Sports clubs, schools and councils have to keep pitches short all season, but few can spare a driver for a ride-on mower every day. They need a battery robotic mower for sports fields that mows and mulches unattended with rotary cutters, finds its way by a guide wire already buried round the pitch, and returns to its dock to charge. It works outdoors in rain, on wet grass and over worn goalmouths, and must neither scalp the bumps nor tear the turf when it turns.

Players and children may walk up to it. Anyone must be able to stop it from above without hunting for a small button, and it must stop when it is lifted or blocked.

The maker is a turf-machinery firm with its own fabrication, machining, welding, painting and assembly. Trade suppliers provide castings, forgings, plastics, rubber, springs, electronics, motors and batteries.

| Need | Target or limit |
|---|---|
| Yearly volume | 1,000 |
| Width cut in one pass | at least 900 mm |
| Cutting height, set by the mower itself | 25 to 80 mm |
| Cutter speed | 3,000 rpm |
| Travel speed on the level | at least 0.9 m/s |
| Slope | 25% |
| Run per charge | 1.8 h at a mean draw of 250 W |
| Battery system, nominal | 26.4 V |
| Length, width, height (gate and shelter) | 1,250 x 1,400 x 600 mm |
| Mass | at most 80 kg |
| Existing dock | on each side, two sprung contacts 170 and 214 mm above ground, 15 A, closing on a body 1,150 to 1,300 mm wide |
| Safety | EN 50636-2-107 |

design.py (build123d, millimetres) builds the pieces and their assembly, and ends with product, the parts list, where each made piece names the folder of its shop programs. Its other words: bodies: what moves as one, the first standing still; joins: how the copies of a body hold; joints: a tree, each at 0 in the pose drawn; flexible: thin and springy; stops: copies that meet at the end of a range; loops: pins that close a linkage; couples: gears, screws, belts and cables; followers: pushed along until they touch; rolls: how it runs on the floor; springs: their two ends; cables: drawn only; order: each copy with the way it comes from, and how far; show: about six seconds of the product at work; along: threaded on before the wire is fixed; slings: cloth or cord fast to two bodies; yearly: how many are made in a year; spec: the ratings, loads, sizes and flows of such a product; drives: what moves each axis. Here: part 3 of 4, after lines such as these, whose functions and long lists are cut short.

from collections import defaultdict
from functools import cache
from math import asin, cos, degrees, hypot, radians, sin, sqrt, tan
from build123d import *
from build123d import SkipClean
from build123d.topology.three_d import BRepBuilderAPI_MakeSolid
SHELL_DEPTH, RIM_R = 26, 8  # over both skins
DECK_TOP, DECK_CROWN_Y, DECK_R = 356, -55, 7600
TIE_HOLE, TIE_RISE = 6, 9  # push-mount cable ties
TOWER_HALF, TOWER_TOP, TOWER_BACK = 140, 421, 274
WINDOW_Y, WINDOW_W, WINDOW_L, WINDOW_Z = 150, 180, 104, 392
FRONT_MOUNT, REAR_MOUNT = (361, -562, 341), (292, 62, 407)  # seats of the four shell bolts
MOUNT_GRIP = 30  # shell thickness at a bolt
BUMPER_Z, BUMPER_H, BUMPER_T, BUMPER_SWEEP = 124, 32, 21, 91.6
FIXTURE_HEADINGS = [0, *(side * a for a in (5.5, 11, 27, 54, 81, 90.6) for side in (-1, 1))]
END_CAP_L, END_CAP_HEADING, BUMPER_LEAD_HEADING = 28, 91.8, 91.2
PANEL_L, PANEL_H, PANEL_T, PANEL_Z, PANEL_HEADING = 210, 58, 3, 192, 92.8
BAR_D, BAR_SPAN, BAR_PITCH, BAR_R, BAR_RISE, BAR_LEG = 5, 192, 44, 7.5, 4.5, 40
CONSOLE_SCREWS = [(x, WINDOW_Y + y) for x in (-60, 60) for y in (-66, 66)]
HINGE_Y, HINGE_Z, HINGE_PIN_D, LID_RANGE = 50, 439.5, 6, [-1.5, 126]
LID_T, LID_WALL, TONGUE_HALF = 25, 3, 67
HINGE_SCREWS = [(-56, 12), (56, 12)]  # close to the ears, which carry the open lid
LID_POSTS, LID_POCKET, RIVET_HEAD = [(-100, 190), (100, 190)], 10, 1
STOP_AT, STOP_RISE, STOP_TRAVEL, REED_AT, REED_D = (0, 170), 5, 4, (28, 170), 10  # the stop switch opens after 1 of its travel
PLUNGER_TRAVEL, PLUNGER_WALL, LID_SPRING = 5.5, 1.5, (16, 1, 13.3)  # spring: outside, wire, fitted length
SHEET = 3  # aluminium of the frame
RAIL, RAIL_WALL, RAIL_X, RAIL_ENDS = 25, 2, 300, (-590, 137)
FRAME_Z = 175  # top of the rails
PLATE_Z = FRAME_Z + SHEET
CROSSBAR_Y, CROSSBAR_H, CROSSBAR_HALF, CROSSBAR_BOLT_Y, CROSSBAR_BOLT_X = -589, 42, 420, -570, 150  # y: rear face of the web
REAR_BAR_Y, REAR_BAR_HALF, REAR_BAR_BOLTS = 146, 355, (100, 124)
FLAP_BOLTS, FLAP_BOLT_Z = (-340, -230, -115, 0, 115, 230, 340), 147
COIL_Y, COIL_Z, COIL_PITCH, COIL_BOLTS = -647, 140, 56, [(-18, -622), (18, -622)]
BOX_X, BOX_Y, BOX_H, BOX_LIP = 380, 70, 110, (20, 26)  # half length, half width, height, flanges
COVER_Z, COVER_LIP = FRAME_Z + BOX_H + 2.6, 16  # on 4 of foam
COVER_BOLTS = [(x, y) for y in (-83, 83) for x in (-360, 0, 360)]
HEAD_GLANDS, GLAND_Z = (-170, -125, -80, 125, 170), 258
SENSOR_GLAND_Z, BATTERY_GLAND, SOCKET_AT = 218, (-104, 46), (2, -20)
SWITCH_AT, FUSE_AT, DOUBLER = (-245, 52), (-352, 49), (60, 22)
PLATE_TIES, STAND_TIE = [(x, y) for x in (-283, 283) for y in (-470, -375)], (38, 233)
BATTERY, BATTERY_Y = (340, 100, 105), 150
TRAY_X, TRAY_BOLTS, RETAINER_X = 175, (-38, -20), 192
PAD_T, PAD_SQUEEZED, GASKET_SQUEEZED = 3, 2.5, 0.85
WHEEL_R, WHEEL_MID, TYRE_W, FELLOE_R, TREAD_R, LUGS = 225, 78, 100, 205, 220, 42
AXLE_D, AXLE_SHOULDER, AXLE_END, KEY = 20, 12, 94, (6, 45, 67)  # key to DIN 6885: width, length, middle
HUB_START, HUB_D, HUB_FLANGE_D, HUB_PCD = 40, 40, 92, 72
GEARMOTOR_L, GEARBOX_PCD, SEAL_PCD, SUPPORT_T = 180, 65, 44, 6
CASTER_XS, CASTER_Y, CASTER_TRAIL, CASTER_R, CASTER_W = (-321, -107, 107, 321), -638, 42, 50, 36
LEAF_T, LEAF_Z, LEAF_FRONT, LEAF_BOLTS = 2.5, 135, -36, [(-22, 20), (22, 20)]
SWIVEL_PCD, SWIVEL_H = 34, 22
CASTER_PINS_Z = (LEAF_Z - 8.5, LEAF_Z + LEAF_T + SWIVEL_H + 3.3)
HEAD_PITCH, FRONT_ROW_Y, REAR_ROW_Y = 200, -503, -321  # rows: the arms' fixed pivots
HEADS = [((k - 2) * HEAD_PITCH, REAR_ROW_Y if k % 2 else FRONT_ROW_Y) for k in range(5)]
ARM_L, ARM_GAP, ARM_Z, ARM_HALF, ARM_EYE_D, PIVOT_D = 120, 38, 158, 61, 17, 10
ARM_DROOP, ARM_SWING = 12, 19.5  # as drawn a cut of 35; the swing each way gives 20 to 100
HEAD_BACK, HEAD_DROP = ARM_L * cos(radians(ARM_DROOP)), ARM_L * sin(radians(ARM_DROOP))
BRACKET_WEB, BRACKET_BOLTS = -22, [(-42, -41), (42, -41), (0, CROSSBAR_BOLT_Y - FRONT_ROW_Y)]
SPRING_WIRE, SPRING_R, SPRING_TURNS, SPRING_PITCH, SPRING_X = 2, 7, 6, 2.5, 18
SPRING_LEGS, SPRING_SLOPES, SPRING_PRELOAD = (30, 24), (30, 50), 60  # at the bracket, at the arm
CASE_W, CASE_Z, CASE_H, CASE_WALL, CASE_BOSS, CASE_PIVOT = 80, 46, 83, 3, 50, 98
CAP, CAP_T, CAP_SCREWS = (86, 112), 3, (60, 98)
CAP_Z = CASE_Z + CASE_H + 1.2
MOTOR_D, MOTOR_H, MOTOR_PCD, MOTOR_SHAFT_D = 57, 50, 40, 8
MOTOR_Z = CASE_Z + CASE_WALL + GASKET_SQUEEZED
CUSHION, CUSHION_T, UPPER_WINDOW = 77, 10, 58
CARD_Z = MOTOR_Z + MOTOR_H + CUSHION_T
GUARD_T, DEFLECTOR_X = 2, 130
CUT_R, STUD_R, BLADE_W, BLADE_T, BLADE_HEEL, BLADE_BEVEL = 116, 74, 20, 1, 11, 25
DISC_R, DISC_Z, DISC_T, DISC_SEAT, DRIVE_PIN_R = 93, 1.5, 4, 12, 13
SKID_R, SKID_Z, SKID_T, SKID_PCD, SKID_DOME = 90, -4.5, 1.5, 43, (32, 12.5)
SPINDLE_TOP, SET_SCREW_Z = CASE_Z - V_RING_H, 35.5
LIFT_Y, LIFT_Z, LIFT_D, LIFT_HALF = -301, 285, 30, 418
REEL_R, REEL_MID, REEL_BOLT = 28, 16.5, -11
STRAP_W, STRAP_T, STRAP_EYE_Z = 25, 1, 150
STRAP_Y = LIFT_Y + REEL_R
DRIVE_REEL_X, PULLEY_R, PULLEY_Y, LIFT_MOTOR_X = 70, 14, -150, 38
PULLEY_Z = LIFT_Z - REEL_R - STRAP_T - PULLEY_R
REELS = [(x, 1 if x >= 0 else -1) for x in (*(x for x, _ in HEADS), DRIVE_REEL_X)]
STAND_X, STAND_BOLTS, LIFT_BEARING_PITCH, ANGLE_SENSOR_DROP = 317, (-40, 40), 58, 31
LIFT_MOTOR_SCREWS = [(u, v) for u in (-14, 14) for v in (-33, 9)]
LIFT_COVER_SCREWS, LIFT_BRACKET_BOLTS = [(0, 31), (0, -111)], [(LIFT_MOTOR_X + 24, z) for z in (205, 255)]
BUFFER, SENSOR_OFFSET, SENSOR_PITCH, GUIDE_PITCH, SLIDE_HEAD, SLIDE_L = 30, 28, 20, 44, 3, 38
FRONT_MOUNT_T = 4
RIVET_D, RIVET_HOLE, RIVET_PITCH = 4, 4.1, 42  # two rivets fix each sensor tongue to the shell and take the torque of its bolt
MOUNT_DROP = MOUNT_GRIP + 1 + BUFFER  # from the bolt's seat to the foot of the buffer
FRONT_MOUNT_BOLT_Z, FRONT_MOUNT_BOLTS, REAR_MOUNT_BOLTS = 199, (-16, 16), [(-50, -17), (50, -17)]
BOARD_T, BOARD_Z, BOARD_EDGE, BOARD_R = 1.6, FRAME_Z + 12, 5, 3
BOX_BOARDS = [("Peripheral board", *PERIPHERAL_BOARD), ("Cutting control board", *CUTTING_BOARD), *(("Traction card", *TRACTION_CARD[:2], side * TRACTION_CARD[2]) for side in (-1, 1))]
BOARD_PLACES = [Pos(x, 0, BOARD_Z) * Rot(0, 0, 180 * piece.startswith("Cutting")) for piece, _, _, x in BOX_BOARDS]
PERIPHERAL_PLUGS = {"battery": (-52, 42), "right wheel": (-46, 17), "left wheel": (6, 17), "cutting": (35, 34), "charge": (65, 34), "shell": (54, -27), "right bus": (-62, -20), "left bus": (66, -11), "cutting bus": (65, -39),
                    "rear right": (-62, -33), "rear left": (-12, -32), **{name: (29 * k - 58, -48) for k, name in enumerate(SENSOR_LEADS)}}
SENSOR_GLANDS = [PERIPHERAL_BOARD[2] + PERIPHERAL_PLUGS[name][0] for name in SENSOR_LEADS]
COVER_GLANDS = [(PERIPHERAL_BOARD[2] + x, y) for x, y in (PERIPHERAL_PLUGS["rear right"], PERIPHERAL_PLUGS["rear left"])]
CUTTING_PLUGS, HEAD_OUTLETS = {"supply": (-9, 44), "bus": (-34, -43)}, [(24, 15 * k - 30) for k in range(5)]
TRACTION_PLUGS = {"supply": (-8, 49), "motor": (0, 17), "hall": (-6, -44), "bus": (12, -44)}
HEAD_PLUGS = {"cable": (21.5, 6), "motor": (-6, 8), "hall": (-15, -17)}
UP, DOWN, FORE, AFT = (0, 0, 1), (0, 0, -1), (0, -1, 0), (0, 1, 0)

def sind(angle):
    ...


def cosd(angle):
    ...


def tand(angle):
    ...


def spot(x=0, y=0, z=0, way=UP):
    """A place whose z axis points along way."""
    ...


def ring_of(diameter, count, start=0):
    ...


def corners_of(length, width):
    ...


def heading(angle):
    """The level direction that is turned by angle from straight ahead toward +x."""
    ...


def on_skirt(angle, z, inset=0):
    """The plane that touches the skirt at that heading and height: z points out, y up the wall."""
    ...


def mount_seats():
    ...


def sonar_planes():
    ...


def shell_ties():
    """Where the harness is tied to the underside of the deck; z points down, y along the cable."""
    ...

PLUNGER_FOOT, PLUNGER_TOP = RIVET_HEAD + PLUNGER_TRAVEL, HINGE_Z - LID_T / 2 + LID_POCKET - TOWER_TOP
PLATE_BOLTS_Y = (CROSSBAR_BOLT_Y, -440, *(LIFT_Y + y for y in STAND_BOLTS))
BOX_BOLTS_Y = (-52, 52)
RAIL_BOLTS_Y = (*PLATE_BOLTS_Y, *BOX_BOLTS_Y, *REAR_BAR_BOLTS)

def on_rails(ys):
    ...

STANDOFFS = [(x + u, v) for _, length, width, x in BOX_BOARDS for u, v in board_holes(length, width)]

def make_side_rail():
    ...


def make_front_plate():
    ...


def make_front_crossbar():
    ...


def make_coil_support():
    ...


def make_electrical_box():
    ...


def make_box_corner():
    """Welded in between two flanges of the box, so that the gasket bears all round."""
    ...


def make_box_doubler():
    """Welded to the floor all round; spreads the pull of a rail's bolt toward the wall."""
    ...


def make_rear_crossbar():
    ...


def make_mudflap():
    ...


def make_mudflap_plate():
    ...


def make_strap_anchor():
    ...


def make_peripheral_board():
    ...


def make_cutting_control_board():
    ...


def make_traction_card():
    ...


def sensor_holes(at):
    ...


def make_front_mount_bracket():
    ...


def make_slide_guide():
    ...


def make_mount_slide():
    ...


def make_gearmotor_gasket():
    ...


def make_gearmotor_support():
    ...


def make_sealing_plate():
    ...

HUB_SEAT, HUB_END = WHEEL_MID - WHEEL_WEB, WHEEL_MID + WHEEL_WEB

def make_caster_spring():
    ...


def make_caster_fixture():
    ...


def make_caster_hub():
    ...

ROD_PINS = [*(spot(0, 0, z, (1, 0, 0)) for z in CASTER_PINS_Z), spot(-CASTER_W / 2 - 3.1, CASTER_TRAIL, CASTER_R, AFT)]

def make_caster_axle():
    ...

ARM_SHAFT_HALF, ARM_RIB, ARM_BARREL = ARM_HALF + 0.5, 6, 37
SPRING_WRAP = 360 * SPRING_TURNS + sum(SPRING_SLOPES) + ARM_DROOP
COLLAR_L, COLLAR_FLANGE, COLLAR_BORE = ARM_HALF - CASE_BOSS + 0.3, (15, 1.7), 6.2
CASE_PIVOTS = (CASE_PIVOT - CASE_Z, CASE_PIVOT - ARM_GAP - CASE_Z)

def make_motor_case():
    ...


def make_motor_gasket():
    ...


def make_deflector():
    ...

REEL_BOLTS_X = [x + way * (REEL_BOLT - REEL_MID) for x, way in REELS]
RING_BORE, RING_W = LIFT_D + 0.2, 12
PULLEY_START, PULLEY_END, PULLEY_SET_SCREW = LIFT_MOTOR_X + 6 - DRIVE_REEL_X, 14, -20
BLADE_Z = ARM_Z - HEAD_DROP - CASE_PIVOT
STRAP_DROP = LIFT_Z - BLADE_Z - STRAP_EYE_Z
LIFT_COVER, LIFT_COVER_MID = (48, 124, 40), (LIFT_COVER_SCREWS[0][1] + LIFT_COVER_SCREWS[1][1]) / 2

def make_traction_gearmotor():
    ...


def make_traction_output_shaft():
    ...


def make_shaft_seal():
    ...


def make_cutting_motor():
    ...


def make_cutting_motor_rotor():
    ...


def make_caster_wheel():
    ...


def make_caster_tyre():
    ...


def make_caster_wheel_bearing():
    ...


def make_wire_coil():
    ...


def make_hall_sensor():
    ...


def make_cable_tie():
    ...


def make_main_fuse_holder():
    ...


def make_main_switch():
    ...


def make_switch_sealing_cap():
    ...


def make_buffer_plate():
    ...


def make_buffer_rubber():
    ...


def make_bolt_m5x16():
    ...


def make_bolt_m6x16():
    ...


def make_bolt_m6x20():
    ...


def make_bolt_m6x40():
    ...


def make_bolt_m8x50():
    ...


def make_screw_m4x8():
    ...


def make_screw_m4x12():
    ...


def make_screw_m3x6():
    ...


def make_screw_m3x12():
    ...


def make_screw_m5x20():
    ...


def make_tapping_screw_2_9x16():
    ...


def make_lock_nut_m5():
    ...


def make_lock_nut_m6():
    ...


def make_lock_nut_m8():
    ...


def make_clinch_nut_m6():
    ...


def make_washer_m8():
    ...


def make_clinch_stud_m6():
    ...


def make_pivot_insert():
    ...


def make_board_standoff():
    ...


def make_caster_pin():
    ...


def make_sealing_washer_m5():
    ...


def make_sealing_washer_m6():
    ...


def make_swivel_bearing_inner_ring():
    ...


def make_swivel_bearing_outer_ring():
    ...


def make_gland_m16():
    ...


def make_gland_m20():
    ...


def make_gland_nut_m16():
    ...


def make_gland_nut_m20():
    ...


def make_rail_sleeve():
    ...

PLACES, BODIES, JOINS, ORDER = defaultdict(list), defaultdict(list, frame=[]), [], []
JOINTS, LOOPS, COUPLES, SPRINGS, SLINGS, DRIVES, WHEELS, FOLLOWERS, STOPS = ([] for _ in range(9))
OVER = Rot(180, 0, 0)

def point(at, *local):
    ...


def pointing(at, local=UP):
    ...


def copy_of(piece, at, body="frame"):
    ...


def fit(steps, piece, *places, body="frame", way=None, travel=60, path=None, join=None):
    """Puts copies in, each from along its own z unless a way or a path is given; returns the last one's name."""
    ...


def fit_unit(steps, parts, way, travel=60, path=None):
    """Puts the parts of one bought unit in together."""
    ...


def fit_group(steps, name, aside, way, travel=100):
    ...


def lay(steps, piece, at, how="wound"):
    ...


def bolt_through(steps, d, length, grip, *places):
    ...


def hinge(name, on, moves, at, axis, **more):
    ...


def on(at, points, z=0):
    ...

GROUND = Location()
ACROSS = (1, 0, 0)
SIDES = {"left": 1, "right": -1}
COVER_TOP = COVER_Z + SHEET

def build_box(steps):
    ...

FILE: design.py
def build_frame(steps):
    for name, side in SIDES.items():
        aside = []
        fit(aside, "Side rail", Pos(side * RAIL_X, 0, FRAME_Z - RAIL / 2))
        fit(aside, "Rail sleeve", *(Pos(side * RAIL_X, y, FRAME_Z - RAIL + RAIL_WALL) for y in RAIL_BOLTS_Y))
        fit_group(steps, f"{name} rail", aside, DOWN)
    fit(steps, "Sealing washer M6", *on(GROUND, on_rails(BOX_BOLTS_Y), PLATE_Z + SHEET), travel=BOX_H)
    bolt_through(steps, 6, 40, RAIL + 2 * SHEET + 1, *on(GROUND, on_rails(BOX_BOLTS_Y), PLATE_Z + SHEET + 1))
    plate = fit(steps, "Front plate", Pos(0, 0, FRAME_Z))
    fit(steps, "Cable tie", *on(GROUND, PLATE_TIES, PLATE_Z), join=(plate, "snap"))
    bolt_through(steps, 6, 40, RAIL + SHEET, *on(GROUND, on_rails(PLATE_BOLTS_Y[1:2]), PLATE_Z))
    fit(steps, "Coil support", Pos(0, 0, PLATE_Z))
    bolt_through(steps, 6, 16, 2 * SHEET, *on(GROUND, COIL_BOLTS, PLATE_Z + SHEET))
    coil = spot(0, COIL_Y, COIL_Z, FORE)
    fit(steps, "Wire coil", coil)
    bolt_through(steps, 5, 16, 4 + SHEET, *on(coil, ring_of(COIL_PITCH, 2), 4))

    aside = []
    bar = fit(aside, "Front crossbar", Pos(0, 0, PLATE_Z))
    fit(aside, "Clinch nut M6", *(spot(side * FRONT_MOUNT[0] + u, CROSSBAR_Y - SHEET, FRONT_MOUNT_BOLT_Z, FORE) for side in (-1, 1) for u in FRONT_MOUNT_BOLTS),
        *(spot(x + u, CASTER_Y + v, PLATE_Z + CROSSBAR_H - SHEET, DOWN) for x in CASTER_XS for u, v in LEAF_BOLTS), join=(bar, "press"))
    fit_group(steps, "crossbar", aside, UP)
    bolt_through(steps, 6, 40, RAIL + 2 * SHEET, *on(GROUND, on_rails([CROSSBAR_BOLT_Y]), PLATE_Z + SHEET))
    bolt_through(steps, 6, 16, 2 * SHEET, *(Pos(side * CROSSBAR_BOLT_X, CROSSBAR_BOLT_Y, PLATE_Z + SHEET) for side in (-1, 1)))

    fit(steps, "Rear crossbar", Pos(0, 0, FRAME_Z), way=AFT, travel=80)
    bolt_through(steps, 6, 40, RAIL + SHEET, *on(GROUND, on_rails(REAR_BAR_BOLTS), PLATE_Z))
    flap = spot(0, REAR_BAR_Y, FLAP_BOLT_Z, AFT) * Rot(0, 0, 180)
    fit(steps, "Mudflap", flap)
    fit(steps, "Mudflap plate", flap * Pos(0, 0, SHEET))
    fit(steps, "Strap anchor", flap * Pos(0, 0, 2 * SHEET) * Rot(0, 0, 180))
    bolt_through(steps, 6, 20, 3 * SHEET, *(flap * Pos(x, 0, 2 * SHEET) for x in FLAP_BOLTS if x))
    bolt_through(steps, 6, 20, 4 * SHEET, flap * Pos(0, 0, 3 * SHEET))


def axle_end(side):
    return spot(side * BOX_X, 0, WHEEL_R, (side, 0, 0))


def build_gearmotor(steps, name, side):
    end, wheel, face = axle_end(side), f"{name} wheel", GASKET_SQUEEZED + SUPPORT_T
    unit = fit_unit(steps, [("Traction gearmotor", end), ("Traction output shaft", end, wheel)], None, path=[[-side * (AXLE_END + 8), 0, 0], [0, 0, 120]])
    fit(steps, "Gearmotor gasket", end, travel=AXLE_END + 10)
    support = fit(steps, "Gearmotor support", end * Pos(0, 0, GASKET_SQUEEZED), travel=AXLE_END + 10)
    fit(steps, "Sealing washer M5", *on(end, ring_of(GEARBOX_PCD, 4, 45), face))
    fit(steps, "Screw M5x20", *on(end, ring_of(GEARBOX_PCD, 4, 45), face + 1))
    fit(steps, "Shaft seal", end * Pos(0, 0, GASKET_SQUEEZED), travel=AXLE_END + 10, join=(support, "press"))
    fit(steps, "Sealing plate", end * Pos(0, 0, face), travel=AXLE_END + 10)
    fit(steps, "Screw M4x8", *on(end, ring_of(SEAL_PCD, 4), face + 2))  # their thread lock also seals the tapped holes
    hinge(wheel, "frame", wheel, point(end, 0, 0, -15), ACROSS)
    DRIVES.append({"joint": wheel, "by": unit, "rated": 30, "peak": 45, "speed": round(degrees(1000 / WHEEL_R)), "brake": False})


def build_wheel(steps, name, side):
    end, body = axle_end(side), f"{name} wheel"
    fit(steps, "Wheel spacer", end, body=body, travel=AXLE_END)
    fit(steps, "Wheel key", end * Pos(AXLE_D / 2 - 3.5, 0, KEY[2]), body=body, way=pointing(end, ACROSS))
    fit(steps, "Wheel hub", end, body=body)
    aside, middle = [], end * Pos(0, 0, WHEEL_MID)
    wheel = fit(aside, "Rear wheel", middle, body=body)
    WHEELS.append([body, fit(aside, "Rear tyre", middle, body=body, travel=TYRE_W + 10, join=(wheel, "snap"))])  # stretched on until its pegs drop in
    fit(aside, "Wheel sleeve", *on(end, ring_of(HUB_PCD, 4, 45), HUB_SEAT), body=body)
    fit_group(steps, body, aside, pointing(end), 130)
    fit(steps, "Wheel washer", end * Pos(0, 0, HUB_END), body=body)
    fit(steps, "Bolt M8x50", *on(end, ring_of(HUB_PCD, 4, 45), HUB_END + 3), body=body)
    fit(steps, "Bolt M8x20", end * Pos(0, 0, HUB_END + 3), body=body)


def build_caster(steps, n, x):
    at, fork, wheel = Pos(x, CASTER_Y), f"caster {n}", f"caster wheel {n}"
    under, centre = at * Pos(0, 0, LEAF_Z) * OVER, at * spot(0, CASTER_TRAIL, CASTER_R, ACROSS)
    caster, cup, crank = [], [], []
    fit(caster, "Caster spring", at * Pos(0, 0, LEAF_Z))
    fit(caster, "Caster hub", at * Pos(0, 0, LEAF_Z + LEAF_T), way=AFT)
    fit(cup, "Caster fixture", under)
    fit_unit(cup, [("Swivel bearing outer ring", under), ("Swivel bearing inner ring", under, fork)], UP)
    fit_group(caster, f"swivel {n}", cup, DOWN)
    fit(caster, "Tapping screw 2.9x16", *on(under, ring_of(SWIVEL_PCD, 4, 45), 2.5))
    axle = fit(crank, "Caster axle", at, body=fork)
    low, high, side = (at * p * Pos(0, 0, -6) for p in ROD_PINS)
    fit(crank, "Caster pin", low, side, body=fork, join=(axle, "press"))
    fit(crank, "Washer M8", centre * Pos(0, 0, -CASTER_W / 2 - 1.6), body=fork)
    _, rim, tyre = fit_unit(crank, [("Caster wheel bearing", centre, fork), ("Caster wheel", centre, wheel), ("Caster tyre", centre, wheel)], ACROSS)
    fit(crank, "Lock nut M8", centre * Pos(0, 0, CASTER_W / 2), body=fork)
    fit_group(caster, f"crank {n}", crank, DOWN)
    fit(caster, "Washer M8", at * Pos(0, 0, CASTER_PINS_Z[1] - 3.1), body=fork, path=[[0, 0, 20], [0, 60, 0]])
    fit(caster, "Caster pin", high, body=fork, join=(axle, "press"))
    fit_group(steps, fork, caster, FORE, 130)
    fit(steps, "Bolt M6x16", *on(at, LEAF_BOLTS, PLATE_Z + CROSSBAR_H + LEAF_T))
    hinge(f"caster swivel {n}", "frame", fork, point(under), UP)
    hinge(wheel, fork, wheel, point(centre), ACROSS)
    WHEELS.append([wheel, tyre])


def build_spindle(steps, n, at):
    body, skid, disc = f"spindle {n}", f"skid {n}", []
    shaft = fit(steps, "Cutter shaft", at, body=body)
    fit(steps, "Drive pin", at * Pos(DRIVE_PIN_R, 0, DISC_SEAT - 4.2), body=body, join=(shaft, "press"))
    seat, cup = at * Pos(0, 0, SKID_Z), []
    fit(cup, "Skid hub", seat, body=skid)
    fit_unit(cup, [("Skid bearing outer ring", seat, skid), ("Skid bearing inner ring", seat, body)], DOWN)
    fit_group(steps, f"skid bearing {n}", cup, DOWN)
    fit(steps, "Bearing washer", seat * OVER, body=body)
    fit(steps, "Screw M6x10", seat * OVER * Pos(0, 0, 1.6), body=body)
    fit(steps, "Skid disc", seat * OVER, body=skid)
    fit(steps, "Skid dome", seat * OVER * Pos(0, 0, SKID_T), body=skid)
    fit(steps, "Tapping screw 2.9x9.5", *on(seat, ring_of(SKID_PCD, 4, 45), 2.5), body=skid)
    hinge(f"skid disc {n}", body, skid, point(seat, 0, 0, 4), UP)
    fit(disc, "Blade disc", at, body=body)
    for k in range(3):
        pivot, blade = at * Rot(0, 0, 120 * k) * Pos(STUD_R, 0), f"blade {n}{'abc'[k]}"
        fit(disc, "Blade", pivot, body=blade, way=DOWN)
        fit(disc, "Blade stud", pivot, body=body, way=DOWN)
        fit(disc, "Thin nut M8", pivot * Pos(0, 0, DISC_Z + DISC_T), body=body)
        hinge(blade, body, blade, point(pivot, 0, 0, BLADE_T / 2), UP)
    fit_group(steps, f"disc {n}", disc, UP)
    fit(steps, "Spindle washer", at * Pos(0, 0, DISC_SEAT + DISC_T), body=body)
    fit(steps, "Spindle nut", at * Pos(0, 0, DISC_SEAT + DISC_T + 3), body=body)


def head_place(x, y):
    return Pos(x, y + HEAD_BACK, BLADE_Z)


def build_head(frame, n, x, y):
    at, pivot, body, steps = head_place(x, y), Pos(x, y, ARM_Z), f"head {n}", []
    upper, lower, rotor = f"upper arm {n}", f"lower arm {n}", f"spindle {n}"
    hinge(upper, "frame", upper, point(pivot), ACROSS)
    hinge(lower, "frame", lower, point(pivot, 0, 0, -ARM_GAP), ACROSS)
    hinge(body, upper, body, point(at, 0, 0, CASE_PIVOT), ACROSS, range=[-ARM_DROOP - ARM_SWING, ARM_SWING - ARM_DROOP])
    hinge(f"blade disc {n}", body, rotor, point(at, 0, 0, MOTOR_Z + 20), UP)
    LOOPS.append({"between": [lower, body], "at": point(at, 0, 0, CASE_PIVOT - ARM_GAP), "axis": list(ACROSS)})

    case = fit(steps, "Motor case", at * Pos(0, 0, CASE_Z), body=body)
    bosses = [at * spot(side * CASE_BOSS, 0, CASE_Z + z, (side, 0, 0)) for z in CASE_PIVOTS for side in (-1, 1)]
    fit(steps, "Pivot insert", *bosses, body=body, join=(case, "press"))  # melted in on their knurls
    fit(steps, "Motor gasket", at * Pos(0, 0, CASE_Z + CASE_WALL), body=body, travel=CASE_H)
    motor = fit_unit(steps, [("Cutting motor", at * Pos(0, 0, MOTOR_Z), body), ("Cutting motor rotor", at * Pos(0, 0, MOTOR_Z), rotor)], UP, CASE_H + 30)
    DRIVES.append({"joint": f"blade disc {n}", "by": motor, "rated": 0.16, "peak": 0.25, "speed": 18000, "brake": False})
    outer = abs(x) > HEAD_PITCH
    fit(steps, "Deflector" if outer else "Head guard", at * Pos(0, 0, CASE_Z) * Rot(0, 0, 180 * (outer and x < 0)), body=body, way=DOWN)
    fit(steps, "Screw M4x12", *on(at * Pos(0, 0, CASE_Z) * OVER, ring_of(MOTOR_PCD, 4, 45), GUARD_T), body=body)
    fit(steps, "Lower cushion", at * Pos(0, 0, CARD_Z - CUSHION_T), body=body)
    fit(steps, "Head drive card", at * Pos(0, 0, CARD_Z), body=body)
    for k in range(2):
        fit(steps, "Upper cushion", at * Pos(0, 0, CARD_Z + BOARD_T + k * CUSHION_T), body=body)
    fit(steps, "Cap gasket", at * Pos(0, 0, CASE_Z + CASE_H), body=body)
    cap, top = [], at * Pos(0, 0, CAP_Z + CAP_T) * Rot(0, 0, 180 * (y == REAR_ROW_Y))
    fit(cap, "Case cap", at * Pos(0, 0, CAP_Z), body=body)
    fit(cap, "Gland M20", top, body=body)
    fit(cap, "Gland nut M20", at * Pos(0, 0, CAP_Z) * OVER, body=body)
    fit_group(steps, f"cap {n}", cap, UP)
    fit(steps, "Short strap bracket" if y == REAR_ROW_Y else "Long strap bracket", top, body=body)
    fit(steps, "Tapping screw 4.2x16", *on(top, corners_of(*CAP_SCREWS)[:2]), *on(top, corners_of(*CAP_SCREWS)[2:], SHEET), body=body)

    spindle = []
    fit(steps, "V ring", at * Pos(0, 0, SPINDLE_TOP), body=rotor, way=DOWN, join=(motor[1], "press"))
    build_spindle(spindle, n, at)
    fit_group(steps, rotor, spindle, DOWN)
    fit(steps, "Set screw M4x4", at * spot(0, MOTOR_SHAFT_D / 2 + 3.5, SET_SCREW_Z, AFT), body=rotor)

    for arm, drop, pair in ((upper, 0, bosses[:2]), (lower, ARM_GAP, bosses[2:])):
        fit(steps, "Head arm", pivot * Pos(0, 0, -drop) * Rot(-ARM_DROOP, 0, 0), body=arm, way=FORE, travel=80)
        fit(steps, "Pivot collar", *pair, body=body)
        fit(steps, "Bolt M6x20", *(boss * Pos(0, 0, COLLAR_L + COLLAR_FLANGE[1]) for boss in pair), body=body)
    for side, piece in ((1, "Right torsion spring"), (-1, "Left torsion spring")):
        coil = pivot * Plane((side * SPRING_X, 0, 0), (0, -sind(SPRING_SLOPES[0]), cosd(SPRING_SLOPES[0])), (-1, 0, 0)).location
        tip = point(coil * Rot(0, 0, SPRING_WRAP), SPRING_R, SPRING_LEGS[1], side * SPRING_PITCH * SPRING_WRAP / 360)
        SPRINGS.append({"copy": fit(steps, piece, coil, way=FORE), "from": ["frame", point(coil, SPRING_R, -SPRING_LEGS[0], 0)], "to": [upper, tip]})
    fit(steps, "Arm shaft", *(pivot * spot(0, 0, -drop, ACROSS) for drop in (0, ARM_GAP)), travel=2 * ARM_HALF + 10)
    aside = []
    bracket = fit(aside, "Head bracket", pivot)
    fit(aside, "Clinch nut M6", *(spot(x + u, y + v, FRAME_Z - SHEET, DOWN) for u, v in BRACKET_BOLTS), join=(bracket, "press"))
    fit_group(steps, f"bracket {n}", aside, (0, -cosd(SPRING_SLOPES[0]), -sind(SPRING_SLOPES[0])), 60)
    fit(steps, "Bolt M6x16", *(pivot * spot(side * (ARM_SHAFT_HALF + SHEET), 0, -drop, (side, 0, 0)) for side in (-1, 1) for drop in (0, ARM_GAP)))
    fit_group(frame, body, steps, DOWN, 200)
    fit(frame, "Bolt M6x16", *(Pos(x + u, y + v, PLATE_Z + SHEET * (y + v == CROSSBAR_BOLT_Y)) for u, v in BRACKET_BOLTS))

def build_lift(frame):
    motor_at = spot(LIFT_MOTOR_X, PULLEY_Y, PULLEY_Z, ACROSS)
    fit(frame, "Lift motor bracket", Pos(LIFT_MOTOR_X, PULLEY_Y, PULLEY_Z), way=FORE)
    fit(frame, "Lock nut M6", *(spot(x, -BOX_Y - SHEET, z, FORE) for x, z in LIFT_BRACKET_BOLTS))
    motor = fit_unit(frame, [("Lift gearmotor", motor_at), ("Lift output shaft", motor_at, "lift pulley")], (-1, 0, 0), 40)
    fit(frame, "Screw M4x8", *on(motor_at, LIFT_MOTOR_SCREWS, SHEET), travel=30)
    fit(frame, "Lift motor cover", motor_at * Pos(0, LIFT_COVER_MID, -LIFT_COVER[2]), way=(-1, 0, 0), travel=45)
    fit(frame, "Screw M3x6", *(at * OVER for at in on(motor_at, LIFT_COVER_SCREWS, -2.5)))
    pulley_at = spot(DRIVE_REEL_X, PULLEY_Y, PULLEY_Z, ACROSS)
    fit(frame, "Drive pulley", pulley_at, body="lift pulley", travel=30)
    fit(frame, "Set screw M6x8", pulley_at * spot(0, 11.5, PULLEY_SET_SCREW, AFT), body="lift pulley")

    steps, body = [], "lift shaft"
    along = lambda x, side: spot(x, LIFT_Y, LIFT_Z, (side, 0, 0))
    shaft = fit(steps, "Lift shaft", Pos(0, LIFT_Y, LIFT_Z), body=body)

    def reel(k):
        x, side = REELS[k]
        fit(steps, "Strap reel", along(x - side * REEL_MID, side), body=body, travel=LIFT_HALF + 50)
        fit(steps, "Bolt M6x50", spot(REEL_BOLTS_X[k], LIFT_Y + LIFT_D / 2 + 3.15, LIFT_Z, AFT), body=body)  # works in shear; its nut stays just slack
        fit(steps, "Lock nut M6", spot(REEL_BOLTS_X[k], LIFT_Y - LIFT_D / 2 - 3.15, LIFT_Z, FORE), body=body)

    def collar(piece, at):
        name = fit(steps, piece, at, body=body, travel=150)
        fit(steps, "Set screw M6x8", at * spot(0, LIFT_D / 2 + 8, RING_W / 2, AFT), body=body)  # 0.7 N m at most on the thin tube; it carries no drive
        return name

    for k in (2, 5, 3, 1):
        reel(k)
    holder = collar("Magnet holder", along(STAND_X - RING_W - 10, 1))
    fit(steps, "Ring magnet", along(STAND_X - 10, 1), body=body, travel=150, join=(holder, "glue"))
    for side, k in ((-1, 0), (1, 4)):
        stand, at = [], along(side * STAND_X, side)
        upright = fit(stand, "Lift stand", Pos(side * RAIL_X, LIFT_Y, PLATE_Z) * Rot(0, 0, 90 - 90 * side))
        fit(stand, "Cable tie", spot(side * (STAND_X + SHEET), LIFT_Y + STAND_TIE[0], STAND_TIE[1], (side, 0, 0)) * Rot(0, 0, 90), join=(upright, "snap"))
        fit(stand, "Lift bearing", at, way=(-side, 0, 0))
        bolt_through(stand, 5, 16, 3 + SHEET, *(p * OVER for p in on(at, ring_of(LIFT_BEARING_PITCH, 2), -3)))
        if side > 0:
            fit_sensor(stand, "Lift angle encoder", at * Pos(0, -ANGLE_SENSOR_DROP) * OVER)
        fit_group(steps, f"lift stand {k}", stand, (side, 0, 0), 150)
        collar("Stop ring", along(side * (STAND_X + 12.7), side))
        reel(k)
        fit(steps, "Shaft end plug", along(side * LIFT_HALF, side), body=body, join=(shaft, "press"))
    fit_group(frame, body, steps, UP, 150)
    bolt_through(frame, 6, 40, RAIL + 2 * SHEET, *on(GROUND, on_rails(PLATE_BOLTS_Y[2:]), PLATE_Z + SHEET))

    gearing = (PULLEY_R + STRAP_T / 2) / (REEL_R + STRAP_T / 2)  # near the highest cut the strap winds a second layer, which the angle encoder makes good
    winding = ARM_SWING / degrees(ARM_L * sind(ARM_SWING) / (REEL_R + STRAP_T / 2))
    hinge("cutting height", "frame", "lift pulley", point(motor_at, 0, 0, -10), (-1, 0, 0), range=[int((ARM_DROOP + way * ARM_SWING) / winding / gearing) for way in (-1, 1)])
    hinge(body, "frame", body, (0, LIFT_Y, LIFT_Z), ACROSS)
    DRIVES.append({"joint": "cutting height", "by": motor, "rated": 3.5, "peak": 5, "speed": 60, "brake": True})  # no brake but its self-locking worm
    COUPLES.append({"follows": body, "drive": "cutting height", "ratio": gearing, "cable": True})
    SLINGS.append([lay(frame, "Drive strap", Pos(DRIVE_REEL_X, LIFT_Y, LIFT_Z)), "lift pulley", body])
    fit(frame, "Screw M5x8", pulley_at * spot(0, -PULLEY_R - STRAP_T, 0, FORE), body="lift pulley")
    for n, (x, y) in enumerate(HEADS, 1):
        SLINGS.append([lay(frame, "Head strap", Pos(x, LIFT_Y, LIFT_Z)), body, f"head {n}"])
        front = y == FRONT_ROW_Y
        fit(frame, "Screw M5x12", spot(x, STRAP_Y + STRAP_T * front, LIFT_Z - STRAP_DROP, AFT if front else FORE), body=f"head {n}", path=[[0, 20 if front else -75, 0], [0, 0, 160]])
        nut = spot(x, STRAP_Y + (-SHEET if front else STRAP_T + SHEET), LIFT_Z - STRAP_DROP, FORE if front else AFT)
        fit(frame, "Lock nut M5", nut, body=f"head {n}", path=[[0, -65 if front else 20, 0], [0, 0, 160]])
        # A strap only pulls: it sets the lowest place, and each head rises freely over a bump
        COUPLES.append({"follows": f"head {n}", "drive": body, "ratio": -winding, "cable": True})
    for x, side in REELS:
        fit(frame, "Nut M4", Pos(x, LIFT_Y, LIFT_Z + REEL_R - 3.45) * OVER, body=body, path=[[side * (REEL_MID + 3), 0, 0], [0, 0, 40]])
    fit(frame, "Screw M4x8", *(Pos(x, LIFT_Y, LIFT_Z + REEL_R + STRAP_T) for x, _ in REELS), body=body)


def fit_sensor(steps, piece, at):
    fit(steps, piece, at)
    fit(steps, "Screw M3x12", *sensor_holes(at * Pos(0, 0, 9)))


def fit_gland(steps, d, *places):
    fit(steps, f"Gland M{d}", *places, travel=20)
    fit(steps, f"Gland nut M{d}", *(at * OVER * Pos(0, 0, SHEET) for at in places), travel=20)


def fit_buffer(steps, foot):
    fit_unit(steps, [("Buffer plate", foot), ("Buffer rubber", foot), ("Buffer plate", foot * Pos(0, 0, BUFFER) * OVER)], UP)


def build_electrics(steps):
    for (piece, *_), at in zip(BOX_BOARDS, BOARD_PLACES):
        fit(steps, piece, at, travel=BOX_H)
    fit(steps, "Screw M3x6", *on(GROUND, STANDOFFS, BOARD_Z + BOARD_T), travel=BOX_H)
    fit_gland(steps, 20, *(spot(x, -BOX_Y, GLAND_Z, FORE) for x in HEAD_GLANDS))
    fit_gland(steps, 16, *(spot(x, -BOX_Y, SENSOR_GLAND_Z, FORE) for x in SENSOR_GLANDS))


def close_box(steps):
    aside, socket = [], Pos(*SOCKET_AT, COVER_TOP)
    cover = fit(aside, "Box cover", Pos(0, 0, COVER_Z))
    feet = [Pos(x, y, z - MOUNT_DROP) for x, y, z in mount_seats()[2:]]
    bolts = [(foot.position.X + u, foot.position.Y + v) for foot in feet for u, v in REAR_MOUNT_BOLTS]
    fit(aside, "Clinch stud M6", *on(GROUND, bolts, COVER_Z), way=DOWN, join=(cover, "press"))
    fit_gland(aside, 16, *on(GROUND, COVER_GLANDS, COVER_TOP))
    fit(aside, "Battery gland", Pos(*BATTERY_GLAND, COVER_TOP))
    fit(aside, "Gland nut M20", spot(*BATTERY_GLAND, COVER_Z, DOWN))
    fit(aside, "Harness socket", socket)
    fit(aside, "Socket nut", socket * OVER * Pos(0, 0, SHEET))
    for n, foot in enumerate(feet, 1):
        mount = []
        fit(mount, "Rear mount bracket", foot)
        fit_sensor(mount, "Hall sensor", foot * Pos(0, -SENSOR_OFFSET))
        fit_buffer(mount, foot)
        fit(mount, "Bolt M8x10", foot * OVER * Pos(0, 0, SHEET))
        fit_group(aside, f"rear mount {n}", mount, UP)
    fit(aside, "Lock nut M6", *on(GROUND, bolts, COVER_TOP + SHEET))
    fit(steps, "Box gasket", Pos(0, 0, FRAME_Z + BOX_H))
    fit_group(steps, "cover", aside, UP)
    fit(steps, "Box guard", Pos(0, COVER_BOLTS[0][1], COVER_TOP))
    fit(steps, "Bolt M6x20", *on(GROUND, COVER_BOLTS[:3], COVER_TOP + 1.5), *on(GROUND, COVER_BOLTS[3:], COVER_TOP))


def build_battery(steps):
    top = PLATE_Z + SHEET
    fit(steps, "Battery support", *(Pos(side * TRAY_X, BATTERY_Y, PLATE_Z) * Rot(0, 0, 90 - 90 * side) for side in (-1, 1)), way=AFT, travel=120)
    bolt_through(steps, 6, 16, 2 * SHEET, *(Pos(side * (TRAY_X + 42), BATTERY_Y + y, top) for side in (-1, 1) for y in TRAY_BOLTS))
    for k, side in enumerate((-1, 1), 1):
        fit(steps, "Battery pad", Pos(side * (TRAY_X - 30), BATTERY_Y, top), travel=120, join=(f"Battery support-{k}", "glue"))
    fit(steps, "Battery", Pos(0, BATTERY_Y, top + PAD_SQUEEZED), travel=150)
    aside, y = [], BATTERY_Y + 8
    retainer = fit(aside, "Battery retainer", Pos(0, y, top))
    fit(aside, "Battery pad", Pos(0, y, top + BATTERY[2] + 2 * PAD_SQUEEZED) * OVER * Rot(0, 0, 90), join=(retainer, "glue"))
    fit_group(steps, "retainer", aside, UP, 130)
    bolt_through(steps, 6, 16, 2 + SHEET, *(Pos(side * RETAINER_X, y, top + 2) for side in (-1, 1)))
    fit(steps, "Battery plug", Pos(BATTERY_GLAND[0], BATTERY_Y - 32, top + PAD_SQUEEZED + BATTERY[2]))


def build_mounts(steps):
    for n, (x, y, z) in enumerate(mount_seats()[:2], 1):
        aside, top = [], Pos(x, y, z - MOUNT_DROP - SLIDE_HEAD)
        fit(aside, "Front mount bracket", top)
        fit(aside, "Slide guide", top * OVER * Pos(0, 0, FRONT_MOUNT_T + 3))
        bolt_through(aside, 5, 16, FRONT_MOUNT_T + 3, *on(top, ring_of(GUIDE_PITCH, 2)))
        fit_sensor(aside, "Hall sensor", top * Pos(0, SENSOR_OFFSET))
        fit(aside, "Mount slide", top)
        fit_buffer(aside, top * Pos(0, 0, SLIDE_HEAD))
        fit(aside, "Washer M8", top * OVER * Pos(0, 0, SLIDE_L))
        fit(aside, "Bolt M8x50", top * OVER * Pos(0, 0, SLIDE_L + 1.6))
        fit_group(steps, f"front mount {n}", aside, UP)
        fit(steps, "Bolt M6x16", *(spot(x + u, CROSSBAR_Y + FRONT_MOUNT_T, FRONT_MOUNT_BOLT_Z, AFT) for u in FRONT_MOUNT_BOLTS))


HINGE = Pos(0, HINGE_Y, HINGE_Z)


def sleeved_bolts(steps, *places):
    """Bolts through both skins of the shell, from those places on its inside."""
    fit(steps, "Wall sleeve", *places, travel=40)
    fit(steps, "Large washer M5", *places)
    fit(steps, "Bolt M5x35", *(at * Pos(0, 0, 1.2) for at in places))


def fit_stop_switch(steps):
    at, body = Pos(STOP_AT[0], HINGE_Y + STOP_AT[1], TOWER_TOP), "stop plunger"
    switch, plunger = fit_unit(steps, [("Stop switch", at), ("Stop switch plunger", at, body)], UP)
    fit(steps, "Switch nut", at * spot(z=WINDOW_Z - TOWER_TOP, way=DOWN))
    JOINTS.append({"name": body, "type": "slide", "on": "frame", "moves": body, "at": point(at), "axis": list(UP), "range": [-STOP_TRAVEL, 0]})
    STOPS.extend({"joint": body, "at": end, "between": [plunger, switch]} for end in (0, -STOP_TRAVEL))
    FOLLOWERS.append({"joint": body, "between": [plunger, "Stop lid-1"], "toward": 1})


def build_shell(frame):
    steps = []
    shell = fit(steps, "Shell", GROUND)
    fit(steps, "Sonar", *(at.location for at in sonar_planes()), join=(shell, "snap"))
    fit(steps, "Cable tie", *shell_ties(), join=(shell, "snap"))
    fit(steps, "Lid reed switch", spot(REED_AT[0], HINGE_Y + REED_AT[1], WINDOW_Z, DOWN), join=(shell, "snap"))
    fit_stop_switch(steps)
    under = [spot(x, y, WINDOW_Z, DOWN) for x, y in CONSOLE_SCREWS]
    fit(steps, "Rivet nut M5", *under, join=(shell, "crimp"))
    fit(steps, "Console", Pos(0, WINDOW_Y, WINDOW_Z - 1), way=DOWN, travel=350)
    fit(steps, "Bolt M5x16", *(at * Pos(0, 0, 5) for at in under))

    edge, walls = [], [on_skirt(a, BUMPER_Z).location for a in FIXTURE_HEADINGS]
    fit_unit(edge, [("Bumper", GROUND), ("Bumper contact strip", GROUND)], FORE)
    edge.append({"put": [copy_of("Bumper fixture", at * Pos(0, 0, 3)) for at in walls], "along": "Bumper-1"})
    fit_group(steps, "bumper", edge, FORE, 700)
    sleeved_bolts(steps, *(at * OVER * Pos(0, 0, SHELL_DEPTH + 0.08) for at in walls))
    for side in (-1, 1):
        cap, panel = on_skirt(side * END_CAP_HEADING, BUMPER_Z).location, on_skirt(side * PANEL_HEADING, PANEL_Z).location
        fit(steps, "Screw grommet", cap, join=(shell, "snap"))
        fit(steps, "Bumper end cap", cap)
        fit(steps, "Tapping screw 5.5x32", cap * Pos(0, 0, BUMPER_T - 2))
        fit(steps, "Charging panel", panel)
        fit(steps, "Charging contact", *on(panel, ring_of(BAR_PITCH, 2, 90)))
        legs = on(panel * OVER, corners_of(BAR_SPAN, BAR_PITCH), SHELL_DEPTH + 1.25)
        fit(steps, "Contact sleeve", *legs)
        fit(steps, "Large washer M5", *legs)
        fit(steps, "Lock nut M5", *(leg * Pos(0, 0, 1.2) for leg in legs))

    top = Pos(0, HINGE_Y, TOWER_TOP)
    for n, post in enumerate(on(top, LID_POSTS), 1):
        body = f"spring cap {n}"
        rivet = fit(steps, "Rivet nut M4", post, join=(shell, "crimp"))
        fit(steps, "Spring post", post * Pos(0, 0, RIVET_HEAD))
        SPRINGS.append({"copy": fit(steps, "Lid spring", post), "from": ["frame", point(post)], "to": [body, point(post, 0, 0, LID_SPRING[2])]})
        cap, keeper = fit(steps, "Spring cap", post, body=body), fit(steps, "Screw M4x20", post * Pos(0, 0, PLUNGER_FOOT + PLUNGER_WALL))
        JOINTS.append({"name": body, "type": "slide", "on": "frame", "moves": body, "at": point(post, 0, 0, PLUNGER_FOOT), "axis": list(UP), "range": [-PLUNGER_TRAVEL, 0]})
        STOPS.extend({"joint": body, "at": end, "between": [cap, other]} for end, other in ((0, keeper), (-PLUNGER_TRAVEL, rivet)))
        FOLLOWERS.append({"joint": body, "between": [cap, "Stop lid-1"], "toward": 1})
    aside, strip = [], []
    lid = fit(aside, "Stop lid", HINGE, body="lid")
    fit(aside, "Lid magnet", HINGE * spot(*REED_AT, -LID_T / 2, DOWN), body="lid", join=(lid, "snap"))
    fit(aside, "Lid bush", *(HINGE * spot(side * TONGUE_HALF, way=(side, 0, 0)) for side in (-1, 1)), body="lid", join=(lid, "press"))
    leaf = fit(strip, "Lid hinge", HINGE)
    fit(strip, "Clinch nut M5", *on(top, HINGE_SCREWS, 2), join=(leaf, "press"))
    fit_group(aside, "hinge", strip, DOWN)
    rod = fit(aside, "Hinge pin", HINGE * spot(-TONGUE_HALF - 6, way=ACROSS), travel=2 * TONGUE_HALF + 20)
    fit(aside, "Pin clip", *(HINGE * spot(side * (TONGUE_HALF + 3.3), way=(side, 0, 0)) for side in (-1, 1)), join=(rod, "clamp"))
    fit_group(steps, "lid", aside, UP)
    sleeved_bolts(steps, *(spot(x, HINGE_Y + y, WINDOW_Z, DOWN) for x, y in HINGE_SCREWS))
    hinge("stop lid", "frame", "lid", point(HINGE), ACROSS, range=LID_RANGE, holds_by="hand")
    STOPS.extend({"joint": "stop lid", "at": end, "between": [lid, shell]} for end in LID_RANGE)

    for n, (x, y, z) in enumerate(mount_seats(), 1):
        aside, at = [], Pos(x, y, z - MOUNT_GRIP - 1) * Rot(0, 0, 180 * (y > 0))
        tongue = fit(aside, "Sensor tongue", at)
        fit(aside, "Magnet", at * Pos(0, SENSOR_OFFSET, -14) * OVER, join=(tongue, "glue"))
        fit_group(steps, f"tongue {n}", aside, DOWN)
        fit(steps, "Blind rivet", *on(at * OVER, ring_of(RIVET_PITCH, 2)), join=(shell, "crimp"))
    fit_group(frame, "shell", steps, UP, 450)
    fit(frame, "Harness plug", Pos(*SOCKET_AT, COVER_TOP), path=[[0, 0, 14], [-42, -130, 0], [0, 0, -290]])  # from below, in front of the box
    fit(frame, "Shell sleeve", *(Pos(x, y, z - MOUNT_GRIP) for x, y, z in mount_seats()))
    fit(frame, "Shell washer", *(Pos(*at) for at in mount_seats()))
    fit(frame, "Bolt M8x40", *(Pos(x, y, z + 2) for x, y, z in mount_seats()))


def build_mower(steps):
    build_box(steps)
    build_frame(steps)
    for name, side in SIDES.items():
        build_gearmotor(steps, name, side)
    build_electrics(steps)
    for n, x in enumerate(CASTER_XS, 1):
        build_caster(steps, n, x)
    build_mounts(steps)
    for n, (x, y) in enumerate(HEADS, 1):
        build_head(steps, n, x, y)
    build_lift(steps)
    close_box(steps)
    build_battery(steps)
    for name, side in SIDES.items():
        build_wheel(steps, name, side)
    build_shell(steps)


build_mower(ORDER)


# ---------------------------------------------------------------- cables

CABLES, BEND_RADII, LEAD_D, HEAD_CABLE_D = [], 3.5, 3, 8
PLUG_Z, GLAND_L = BOARD_Z + BOARD_T + 2, 25
GREY, BLACK, RED, GREEN = "grey plastic", "black rubber", "red plastic", "#14553a plastic"


def way_of(d, corners, body="frame"):
    """The points and directions of a cable that rounds each of those corners."""
    corners = [Vector(p) for p in corners]
    ways = [(b - a).normalized() for a, b in zip(corners, corners[1:])]
    found = [(corners[0], ways[0])]
    for corner, a, b in zip(corners[1:], ways, ways[1:]):
        setback = BEND_RADII * d * max(tand(a.get_angle(b) / 2), 0.3)
        found += [(corner - a * setback, a), (corner + b * setback, b)]
    return [[body, [round(v, 2) for v in p], [round(v, 4) for v in way]] for p, way in [*found, (corners[-1], ways[-1])]]


def cable(d, finish, *corners, body="frame", then=()):
    CABLES.append({"d": d, "finish": finish, "through": [*way_of(d, corners, body), *then]})


def plug(board, at):
    return tuple(point(BOARD_PLACES[board], *at, 0)[:2])


def main_plug(name):
    return plug(0, PERIPHERAL_PLUGS[name])


def down_to(at, z):
    return (*at, z), (*at, PLUG_Z)


def jumper(d, finish, z, start, *points):
    cable(d, finish, (*start, PLUG_Z), *((*p, z) for p in (start, *points)), (*points[-1], PLUG_Z))


def wire_box():
    (x, y), socket = BATTERY_GLAND, (BATTERY_Y - 32, PLATE_Z + SHEET + PAD_SQUEEZED + BATTERY[2] + 22)
    over = lambda u: [(x + u, *socket), (x + u, socket[0], COVER_TOP + 45), (x + u, y, COVER_TOP + 45)]
    switch = lambda u, z, v=-5: [(SWITCH_AT[0] + u, SWITCH_AT[1] + v, level) for level in (z, PLATE_Z + 20)]  # v: -5 battery pole, 5 charging pole
    fuse = lambda u, z: [(FUSE_AT[0] + u, FUSE_AT[1], level) for level in (z, FRAME_Z + 40)]
    inlet_x, inlet_y = main_plug("battery")
    cable(4.2, BLACK, *over(2.2), (x + 2.2, y, 245), *down_to((inlet_x, inlet_y - 3.6), 215))
    cable(4.2, RED, *over(-2.2), (x - 2.2, y, 254), *fuse(-3, 254))
    cable(4.2, RED, *fuse(3, 236)[::-1], *switch(-8, 236))
    cable(4.2, RED, *switch(8, 238)[::-1], (inlet_x - 25, inlet_y + 14, 238), *down_to((inlet_x, inlet_y + 4.5), 228))
    for board, (name, side) in enumerate(reversed(SIDES.items()), 2):
        supply, motor, hall, bus = (plug(board, TRACTION_PLUGS[key]) for key in ("supply", "motor", "hall", "bus"))
        outlet, end = main_plug(f"{name} wheel"), side * (BOX_X - GEARMOTOR_L)
        jumper(5, BLACK, 228, outlet, *[(outlet[0], 58), (110, 58)] * (side > 0), supply)
        jumper(LEAD_D, GREY, 231, main_plug(f"{name} bus"), *[(100, -6)] * (side > 0), bus)
        cable(6, BLACK, (end, motor[1], 245), *down_to(motor, 245))
        cable(LEAD_D, GREY, (end, -20, 240), (end - side * 12, -20, 240), *down_to(hall, 240))
    jumper(5, BLACK, 222, main_plug("cutting"), (35, 5), (35, -48), plug(1, CUTTING_PLUGS["supply"]))
    jumper(LEAD_D, GREY, 240, main_plug("cutting bus"), (111, -55), plug(1, CUTTING_PLUGS["bus"]))
    cable(7, GREY, *down_to(main_plug("shell"), COVER_TOP - 11))
    (charge_x, charge_y), lane = main_plug("charge"), SWITCH_AT[1] + 5
    contacts = lambda u, z: [(SOCKET_AT[0] + u, SOCKET_AT[1] + 8, level) for level in (COVER_TOP - 11, z)]
    cable(3.4, BLACK, *contacts(2.2, 240), *down_to((charge_x, charge_y - 2.5), 240))
    cable(3.4, RED, *contacts(-2.2, 244), (-60, lane, 244), *switch(8, 244, 5))
    cable(3.4, RED, *switch(-8, 250, 5)[::-1], (-40, lane, 250), *down_to((charge_x, charge_y + 2.5), 250))


def wire_sensors():
    wall, low, rail = -BOX_Y - GLAND_L - 13, PLATE_Z + 5.5, RAIL_X - 15.3
    x, y, z = FRONT_MOUNT[0], FRONT_MOUNT[1] + SENSOR_OFFSET + 6, FRONT_MOUNT[2] - MOUNT_DROP + 1.5
    hall = lambda side: [(side * x, y, z), (side * x, y + 22, z), (side * x, y + 22, low), (side * rail, y + 22, low), (side * rail, wall, low)]
    motor_z, bar_z = PULLEY_Z + LIFT_COVER_MID - 40, PLATE_Z + CROSSBAR_H + 3
    runs = {"front right": hall(-1), "front left": hall(1),
            "coil": [(0, COIL_Y - 13, COIL_Z + 20), (0, COIL_Y - 13, bar_z), (0, CROSSBAR_BOLT_Y, bar_z), (-90, y + 10, low), (3.4 - rail, y + 10, low), (3.4 - rail, wall - 5, low)],
            "angle": [(STAND_X - 4.5, LIFT_Y, LIFT_Z - ANGLE_SENSOR_DROP - 6), (STAND_X - 4.5, LIFT_Y, low + 8), (RAIL_X, wall - 5, low + 4)],
            "lift": [(LIFT_MOTOR_X - 32.5, PULLEY_Y, motor_z)]}
    for name, run in runs.items():
        at, (_, turn, level) = main_plug(name), run[-1]
        cable(LEAD_D, GREY, *run, (at[0], turn, level), (at[0], turn, SENSOR_GLAND_Z), *down_to(at, SENSOR_GLAND_Z))
    x, y, z = REAR_MOUNT[0], REAR_MOUNT[1] - SENSOR_OFFSET - 6, REAR_MOUNT[2] - MOUNT_DROP + 4.5
    for name, side in SIDES.items():
        at, low, high = main_plug(f"rear {name}"), COVER_TOP + 2, COVER_TOP + GLAND_L + 14
        cable(LEAD_D, GREY, (side * x, y, z), (side * x, y - 16, z), (side * x, y - 16, low), (side * (x - 60), -55, low), (at[0] + side * 25, -55, low), (at[0] + side * 25, -55, high), *down_to(at, high))


def wire_heads():
    for n, ((x, y), gland_x, outlet) in enumerate(zip(HEADS, HEAD_GLANDS, (0, 1, 2, 4, 3)), 1):
        at, body, side, wall = head_place(x, y), f"head {n}", 1 if x > 0 else -1, -BOX_Y - GLAND_L
        end = plug(1, HEAD_OUTLETS[outlet])
        tied = {0: [(gland_x, wall - 60, GLAND_Z), (gland_x, LIFT_Y + 30, GLAND_Z - 20)], HEAD_PITCH: [(gland_x, wall - 3, GLAND_Z)],
                2 * HEAD_PITCH: [(gland_x, wall - 30, GLAND_Z), *((side * (STAND_X + SHEET + TIE_RISE + 1), y, STAND_TIE[1]) for y in (wall - 45, LIFT_Y + 30))]}[abs(x)]
        gland = [point(at, 0, 0, CAP_Z + CAP_T + z) for z in (GLAND_L + 2, -8)]
        cable(HEAD_CABLE_D, GREEN, *down_to(end, GLAND_Z)[::-1], (gland_x, end[1], GLAND_Z), *tied, then=way_of(HEAD_CABLE_D, gland, body))
        cable(2.4, BLACK, gland[1], *(point(at, *p, CARD_Z + BOARD_T + 3) for p in ((0, 0), HEAD_PLUGS["cable"])), body=body)
        for key, finish in (("motor", BLACK), ("hall", GREY)):
            cable(LEAD_D, finish, *(point(at, *HEAD_PLUGS[key], z) for z in (CARD_Z - CUSHION_T, CARD_Z)), body=body)


def straps_pull():
    edge, middle = (STRAP_W + STRAP_T) / 2, STRAP_T / 2
    for n, (x, _) in enumerate(HEADS, 1):
        CABLES.append({"d": STRAP_T, "finish": GREEN, "through": [[body, [x + edge, STRAP_Y + middle, z], list(DOWN)] for body, z in (("lift shaft", LIFT_Z), (f"head {n}", LIFT_Z - STRAP_DROP))]})
    CABLES.append({"d": STRAP_T, "finish": BLACK, "through": [[body, [DRIVE_REEL_X + edge, y, LIFT_Z - REEL_R - middle], list(FORE)] for body, y in (("lift pulley", PULLEY_Y), ("lift shaft", LIFT_Y))]})


def wire_shell():
    top, deck = COVER_TOP + 36, DECK_TOP - SHELL_DEPTH - 7
    behind = lambda at, *depths: [point(at.location, 0, 0, -depth) for depth in depths]
    middle, *sonars = sonar_planes()
    runs = {0: [*behind(middle, 26, 105), (-35, -620, deck - 20), (-35, -220, deck)],
            6: [(REED_AT[0], HINGE_Y + REED_AT[1], z) for z in (WINDOW_Z - 0.8, top + 18)],
            -5: [(STOP_AT[0], HINGE_Y + STOP_AT[1], z) for z in (TOWER_TOP - 38, top + 18)]}
    for k, side in enumerate((1, -1)):
        inboard = lambda lane: [(side * (548 + 3 * lane), -244 - 7 * lane, 235), (side * 470, -244 - 4 * lane, deck - 9), (side * 250, -220 - 4 * lane, deck - 2)]
        back, last = behind(sonars[2 + k], 26, 55), 5 - k
        runs[side] = [*behind(sonars[k], 26, 100), (side * 300, -615, deck - 22), (side * 130, -400, deck - 6), (side * 130, -220, deck)]
        runs[last * side] = [*back, (*back[1][:2], top + 14)]
        for lane, up in enumerate((1, -1)):
            leg = on_skirt(side * PANEL_HEADING, PANEL_Z).location * Pos(-side * BAR_SPAN / 2, up * BAR_PITCH / 2)
            runs[(last - 1 - lane) * side] = [*behind(Plane(leg), BAR_LEG, BAR_LEG + 16), *inboard(lane)]
        if side > 0:
            runs[2] = [*behind(on_skirt(BUMPER_LEAD_HEADING, BUMPER_Z), -12, 45), *inboard(2)]
    for pin, run in runs.items():
        x, y, _ = Vector(SOCKET_AT) + heading(30 * pin) * 6.2
        cable(LEAD_D, BLACK, *run, (x, y, top + 12 + 3 * (abs(pin) % 6)), (x, y, top))
    cable(6, BLACK, (*SOCKET_AT, top), (*SOCKET_AT, WINDOW_Z - 26), (SOCKET_AT[0], WINDOW_Y - WINDOW_L / 2 - 8, WINDOW_Z - 26))


wire_box()
wire_sensors()
wire_heads()
straps_pull()
wire_shell()

if __name__ == "__main__":
    assembly = Compound(children=[
        *[at * make_electrical_box() for at in PLACES["Electrical box"]],  # Electrical box
        *[at * make_box_corner() for at in PLACES["Box corner"]],  # Box corner
        *[at * make_box_doubler() for at in PLACES["Box doubler"]],  # Box doubler
        *[at * make_clinch_nut_m6() for at in PLACES["Clinch nut M6"]],  # Clinch nut M6
        *[at * make_clinch_stud_m6() for at in PLACES["Clinch stud M6"]],  # Clinch stud M6
        *[at * make_board_standoff() for at in PLACES["Board standoff"]],  # Board standoff
        *[at * make_main_switch() for at in PLACES["Main switch"]],  # Main switch
        *[at * make_switch_sealing_cap() for at in PLACES["Switch sealing cap"]],  # Switch sealing cap
        *[at * make_main_fuse_holder() for at in PLACES["Main fuse holder"]],  # Main fuse holder
        *[at * make_gland_nut_m16() for at in PLACES["Gland nut M16"]],  # Gland nut M16
        *[at * make_side_rail() for at in PLACES["Side rail"]],  # Side rail
        *[at * make_rail_sleeve() for at in PLACES["Rail sleeve"]],  # Rail sleeve
        *[at * make_sealing_washer_m6() for at in PLACES["Sealing washer M6"]],  # Sealing washer M6
        *[at * make_bolt_m6x40() for at in PLACES["Bolt M6x40"]],  # Bolt M6x40
        *[at * make_lock_nut_m6() for at in PLACES["Lock nut M6"]],  # Lock nut M6
        *[at * make_front_plate() for at in PLACES["Front plate"]],  # Front plate
        *[at * make_cable_tie() for at in PLACES["Cable tie"]],  # Cable tie
        *[at * make_coil_support() for at in PLACES["Coil support"]],  # Coil support
        *[at * make_bolt_m6x16() for at in PLACES["Bolt M6x16"]],  # Bolt M6x16
        *[at * make_wire_coil() for at in PLACES["Wire coil"]],  # Wire coil
        *[at * make_bolt_m5x16() for at in PLACES["Bolt M5x16"]],  # Bolt M5x16
        *[at * make_lock_nut_m5() for at in PLACES["Lock nut M5"]],  # Lock nut M5
        *[at * make_front_crossbar() for at in PLACES["Front crossbar"]],  # Front crossbar
        *[at * make_rear_crossbar() for at in PLACES["Rear crossbar"]],  # Rear crossbar
        *[at * make_mudflap() for at in PLACES["Mudflap"]],  # Mudflap
        *[at * make_mudflap_plate() for at in PLACES["Mudflap plate"]],  # Mudflap plate
        *[at * make_strap_anchor() for at in PLACES["Strap anchor"]],  # Strap anchor
        *[at * make_bolt_m6x20() for at in PLACES["Bolt M6x20"]],  # Bolt M6x20
        *[at * make_traction_gearmotor() for at in PLACES["Traction gearmotor"]],  # Traction gearmotor
        *[at * make_traction_output_shaft() for at in PLACES["Traction output shaft"]],  # Traction output shaft
        *[at * make_gearmotor_gasket() for at in PLACES["Gearmotor gasket"]],  # Gearmotor gasket
        *[at * make_gearmotor_support() for at in PLACES["Gearmotor support"]],  # Gearmotor support
        *[at * make_sealing_washer_m5() for at in PLACES["Sealing washer M5"]],  # Sealing washer M5
        *[at * make_screw_m5x20() for at in PLACES["Screw M5x20"]],  # Screw M5x20
        *[at * make_shaft_seal() for at in PLACES["Shaft seal"]],  # Shaft seal
        *[at * make_sealing_plate() for at in PLACES["Sealing plate"]],  # Sealing plate
        *[at * make_screw_m4x8() for at in PLACES["Screw M4x8"]],  # Screw M4x8
        *[at * make_peripheral_board() for at in PLACES["Peripheral board"]],  # Peripheral board
        *[at * make_cutting_control_board() for at in PLACES["Cutting control board"]],  # Cutting control board
        *[at * make_traction_card() for at in PLACES["Traction card"]],  # Traction card
        *[at * make_screw_m3x6() for at in PLACES["Screw M3x6"]],  # Screw M3x6
        *[at * make_gland_m20() for at in PLACES["Gland M20"]],  # Gland M20
        *[at * make_gland_nut_m20() for at in PLACES["Gland nut M20"]],  # Gland nut M20
        *[at * make_gland_m16() for at in PLACES["Gland M16"]],  # Gland M16
        *[at * make_caster_spring() for at in PLACES["Caster spring"]],  # Caster spring
        *[at * make_caster_hub() for at in PLACES["Caster hub"]],  # Caster hub
        *[at * make_caster_fixture() for at in PLACES["Caster fixture"]],  # Caster fixture
        *[at * make_swivel_bearing_outer_ring() for at in PLACES["Swivel bearing outer ring"]],  # Swivel bearing outer ring
        *[at * make_swivel_bearing_inner_ring() for at in PLACES["Swivel bearing inner ring"]],  # Swivel bearing inner ring
        *[at * make_tapping_screw_2_9x16() for at in PLACES["Tapping screw 2.9x16"]],  # Tapping screw 2.9x16
        *[at * make_caster_axle() for at in PLACES["Caster axle"]],  # Caster axle
        *[at * make_caster_pin() for at in PLACES["Caster pin"]],  # Caster pin
        *[at * make_washer_m8() for at in PLACES["Washer M8"]],  # Washer M8
        *[at * make_caster_wheel_bearing() for at in PLACES["Caster wheel bearing"]],  # Caster wheel bearing
        *[at * make_caster_wheel() for at in PLACES["Caster wheel"]],  # Caster wheel
        *[at * make_caster_tyre() for at in PLACES["Caster tyre"]],  # Caster tyre
        *[at * make_lock_nut_m8() for at in PLACES["Lock nut M8"]],  # Lock nut M8
        *[at * make_front_mount_bracket() for at in PLACES["Front mount bracket"]],  # Front mount bracket
        *[at * make_slide_guide() for at in PLACES["Slide guide"]],  # Slide guide
        *[at * make_hall_sensor() for at in PLACES["Hall sensor"]],  # Hall sensor
        *[at * make_screw_m3x12() for at in PLACES["Screw M3x12"]],  # Screw M3x12
        *[at * make_mount_slide() for at in PLACES["Mount slide"]],  # Mount slide
        *[at * make_buffer_plate() for at in PLACES["Buffer plate"]],  # Buffer plate
        *[at * make_buffer_rubber() for at in PLACES["Buffer rubber"]],  # Buffer rubber
        *[at * make_bolt_m8x50() for at in PLACES["Bolt M8x50"]],  # Bolt M8x50
        *[at * make_motor_case() for at in PLACES["Motor case"]],  # Motor case
        *[at * make_pivot_insert() for at in PLACES["Pivot insert"]],  # Pivot insert
        *[at * make_motor_gasket() for at in PLACES["Motor gasket"]],  # Motor gasket
        *[at * make_cutting_motor() for at in PLACES["Cutting motor"]],  # Cutting motor
        *[at * make_cutting_motor_rotor() for at in PLACES["Cutting motor rotor"]],  # Cutting motor rotor
        *[at * make_deflector() for at in PLACES["Deflector"]],  # Deflector
        *[at * make_screw_m4x12() for at in PLACES["Screw M4x12"]],  # Screw M4x12
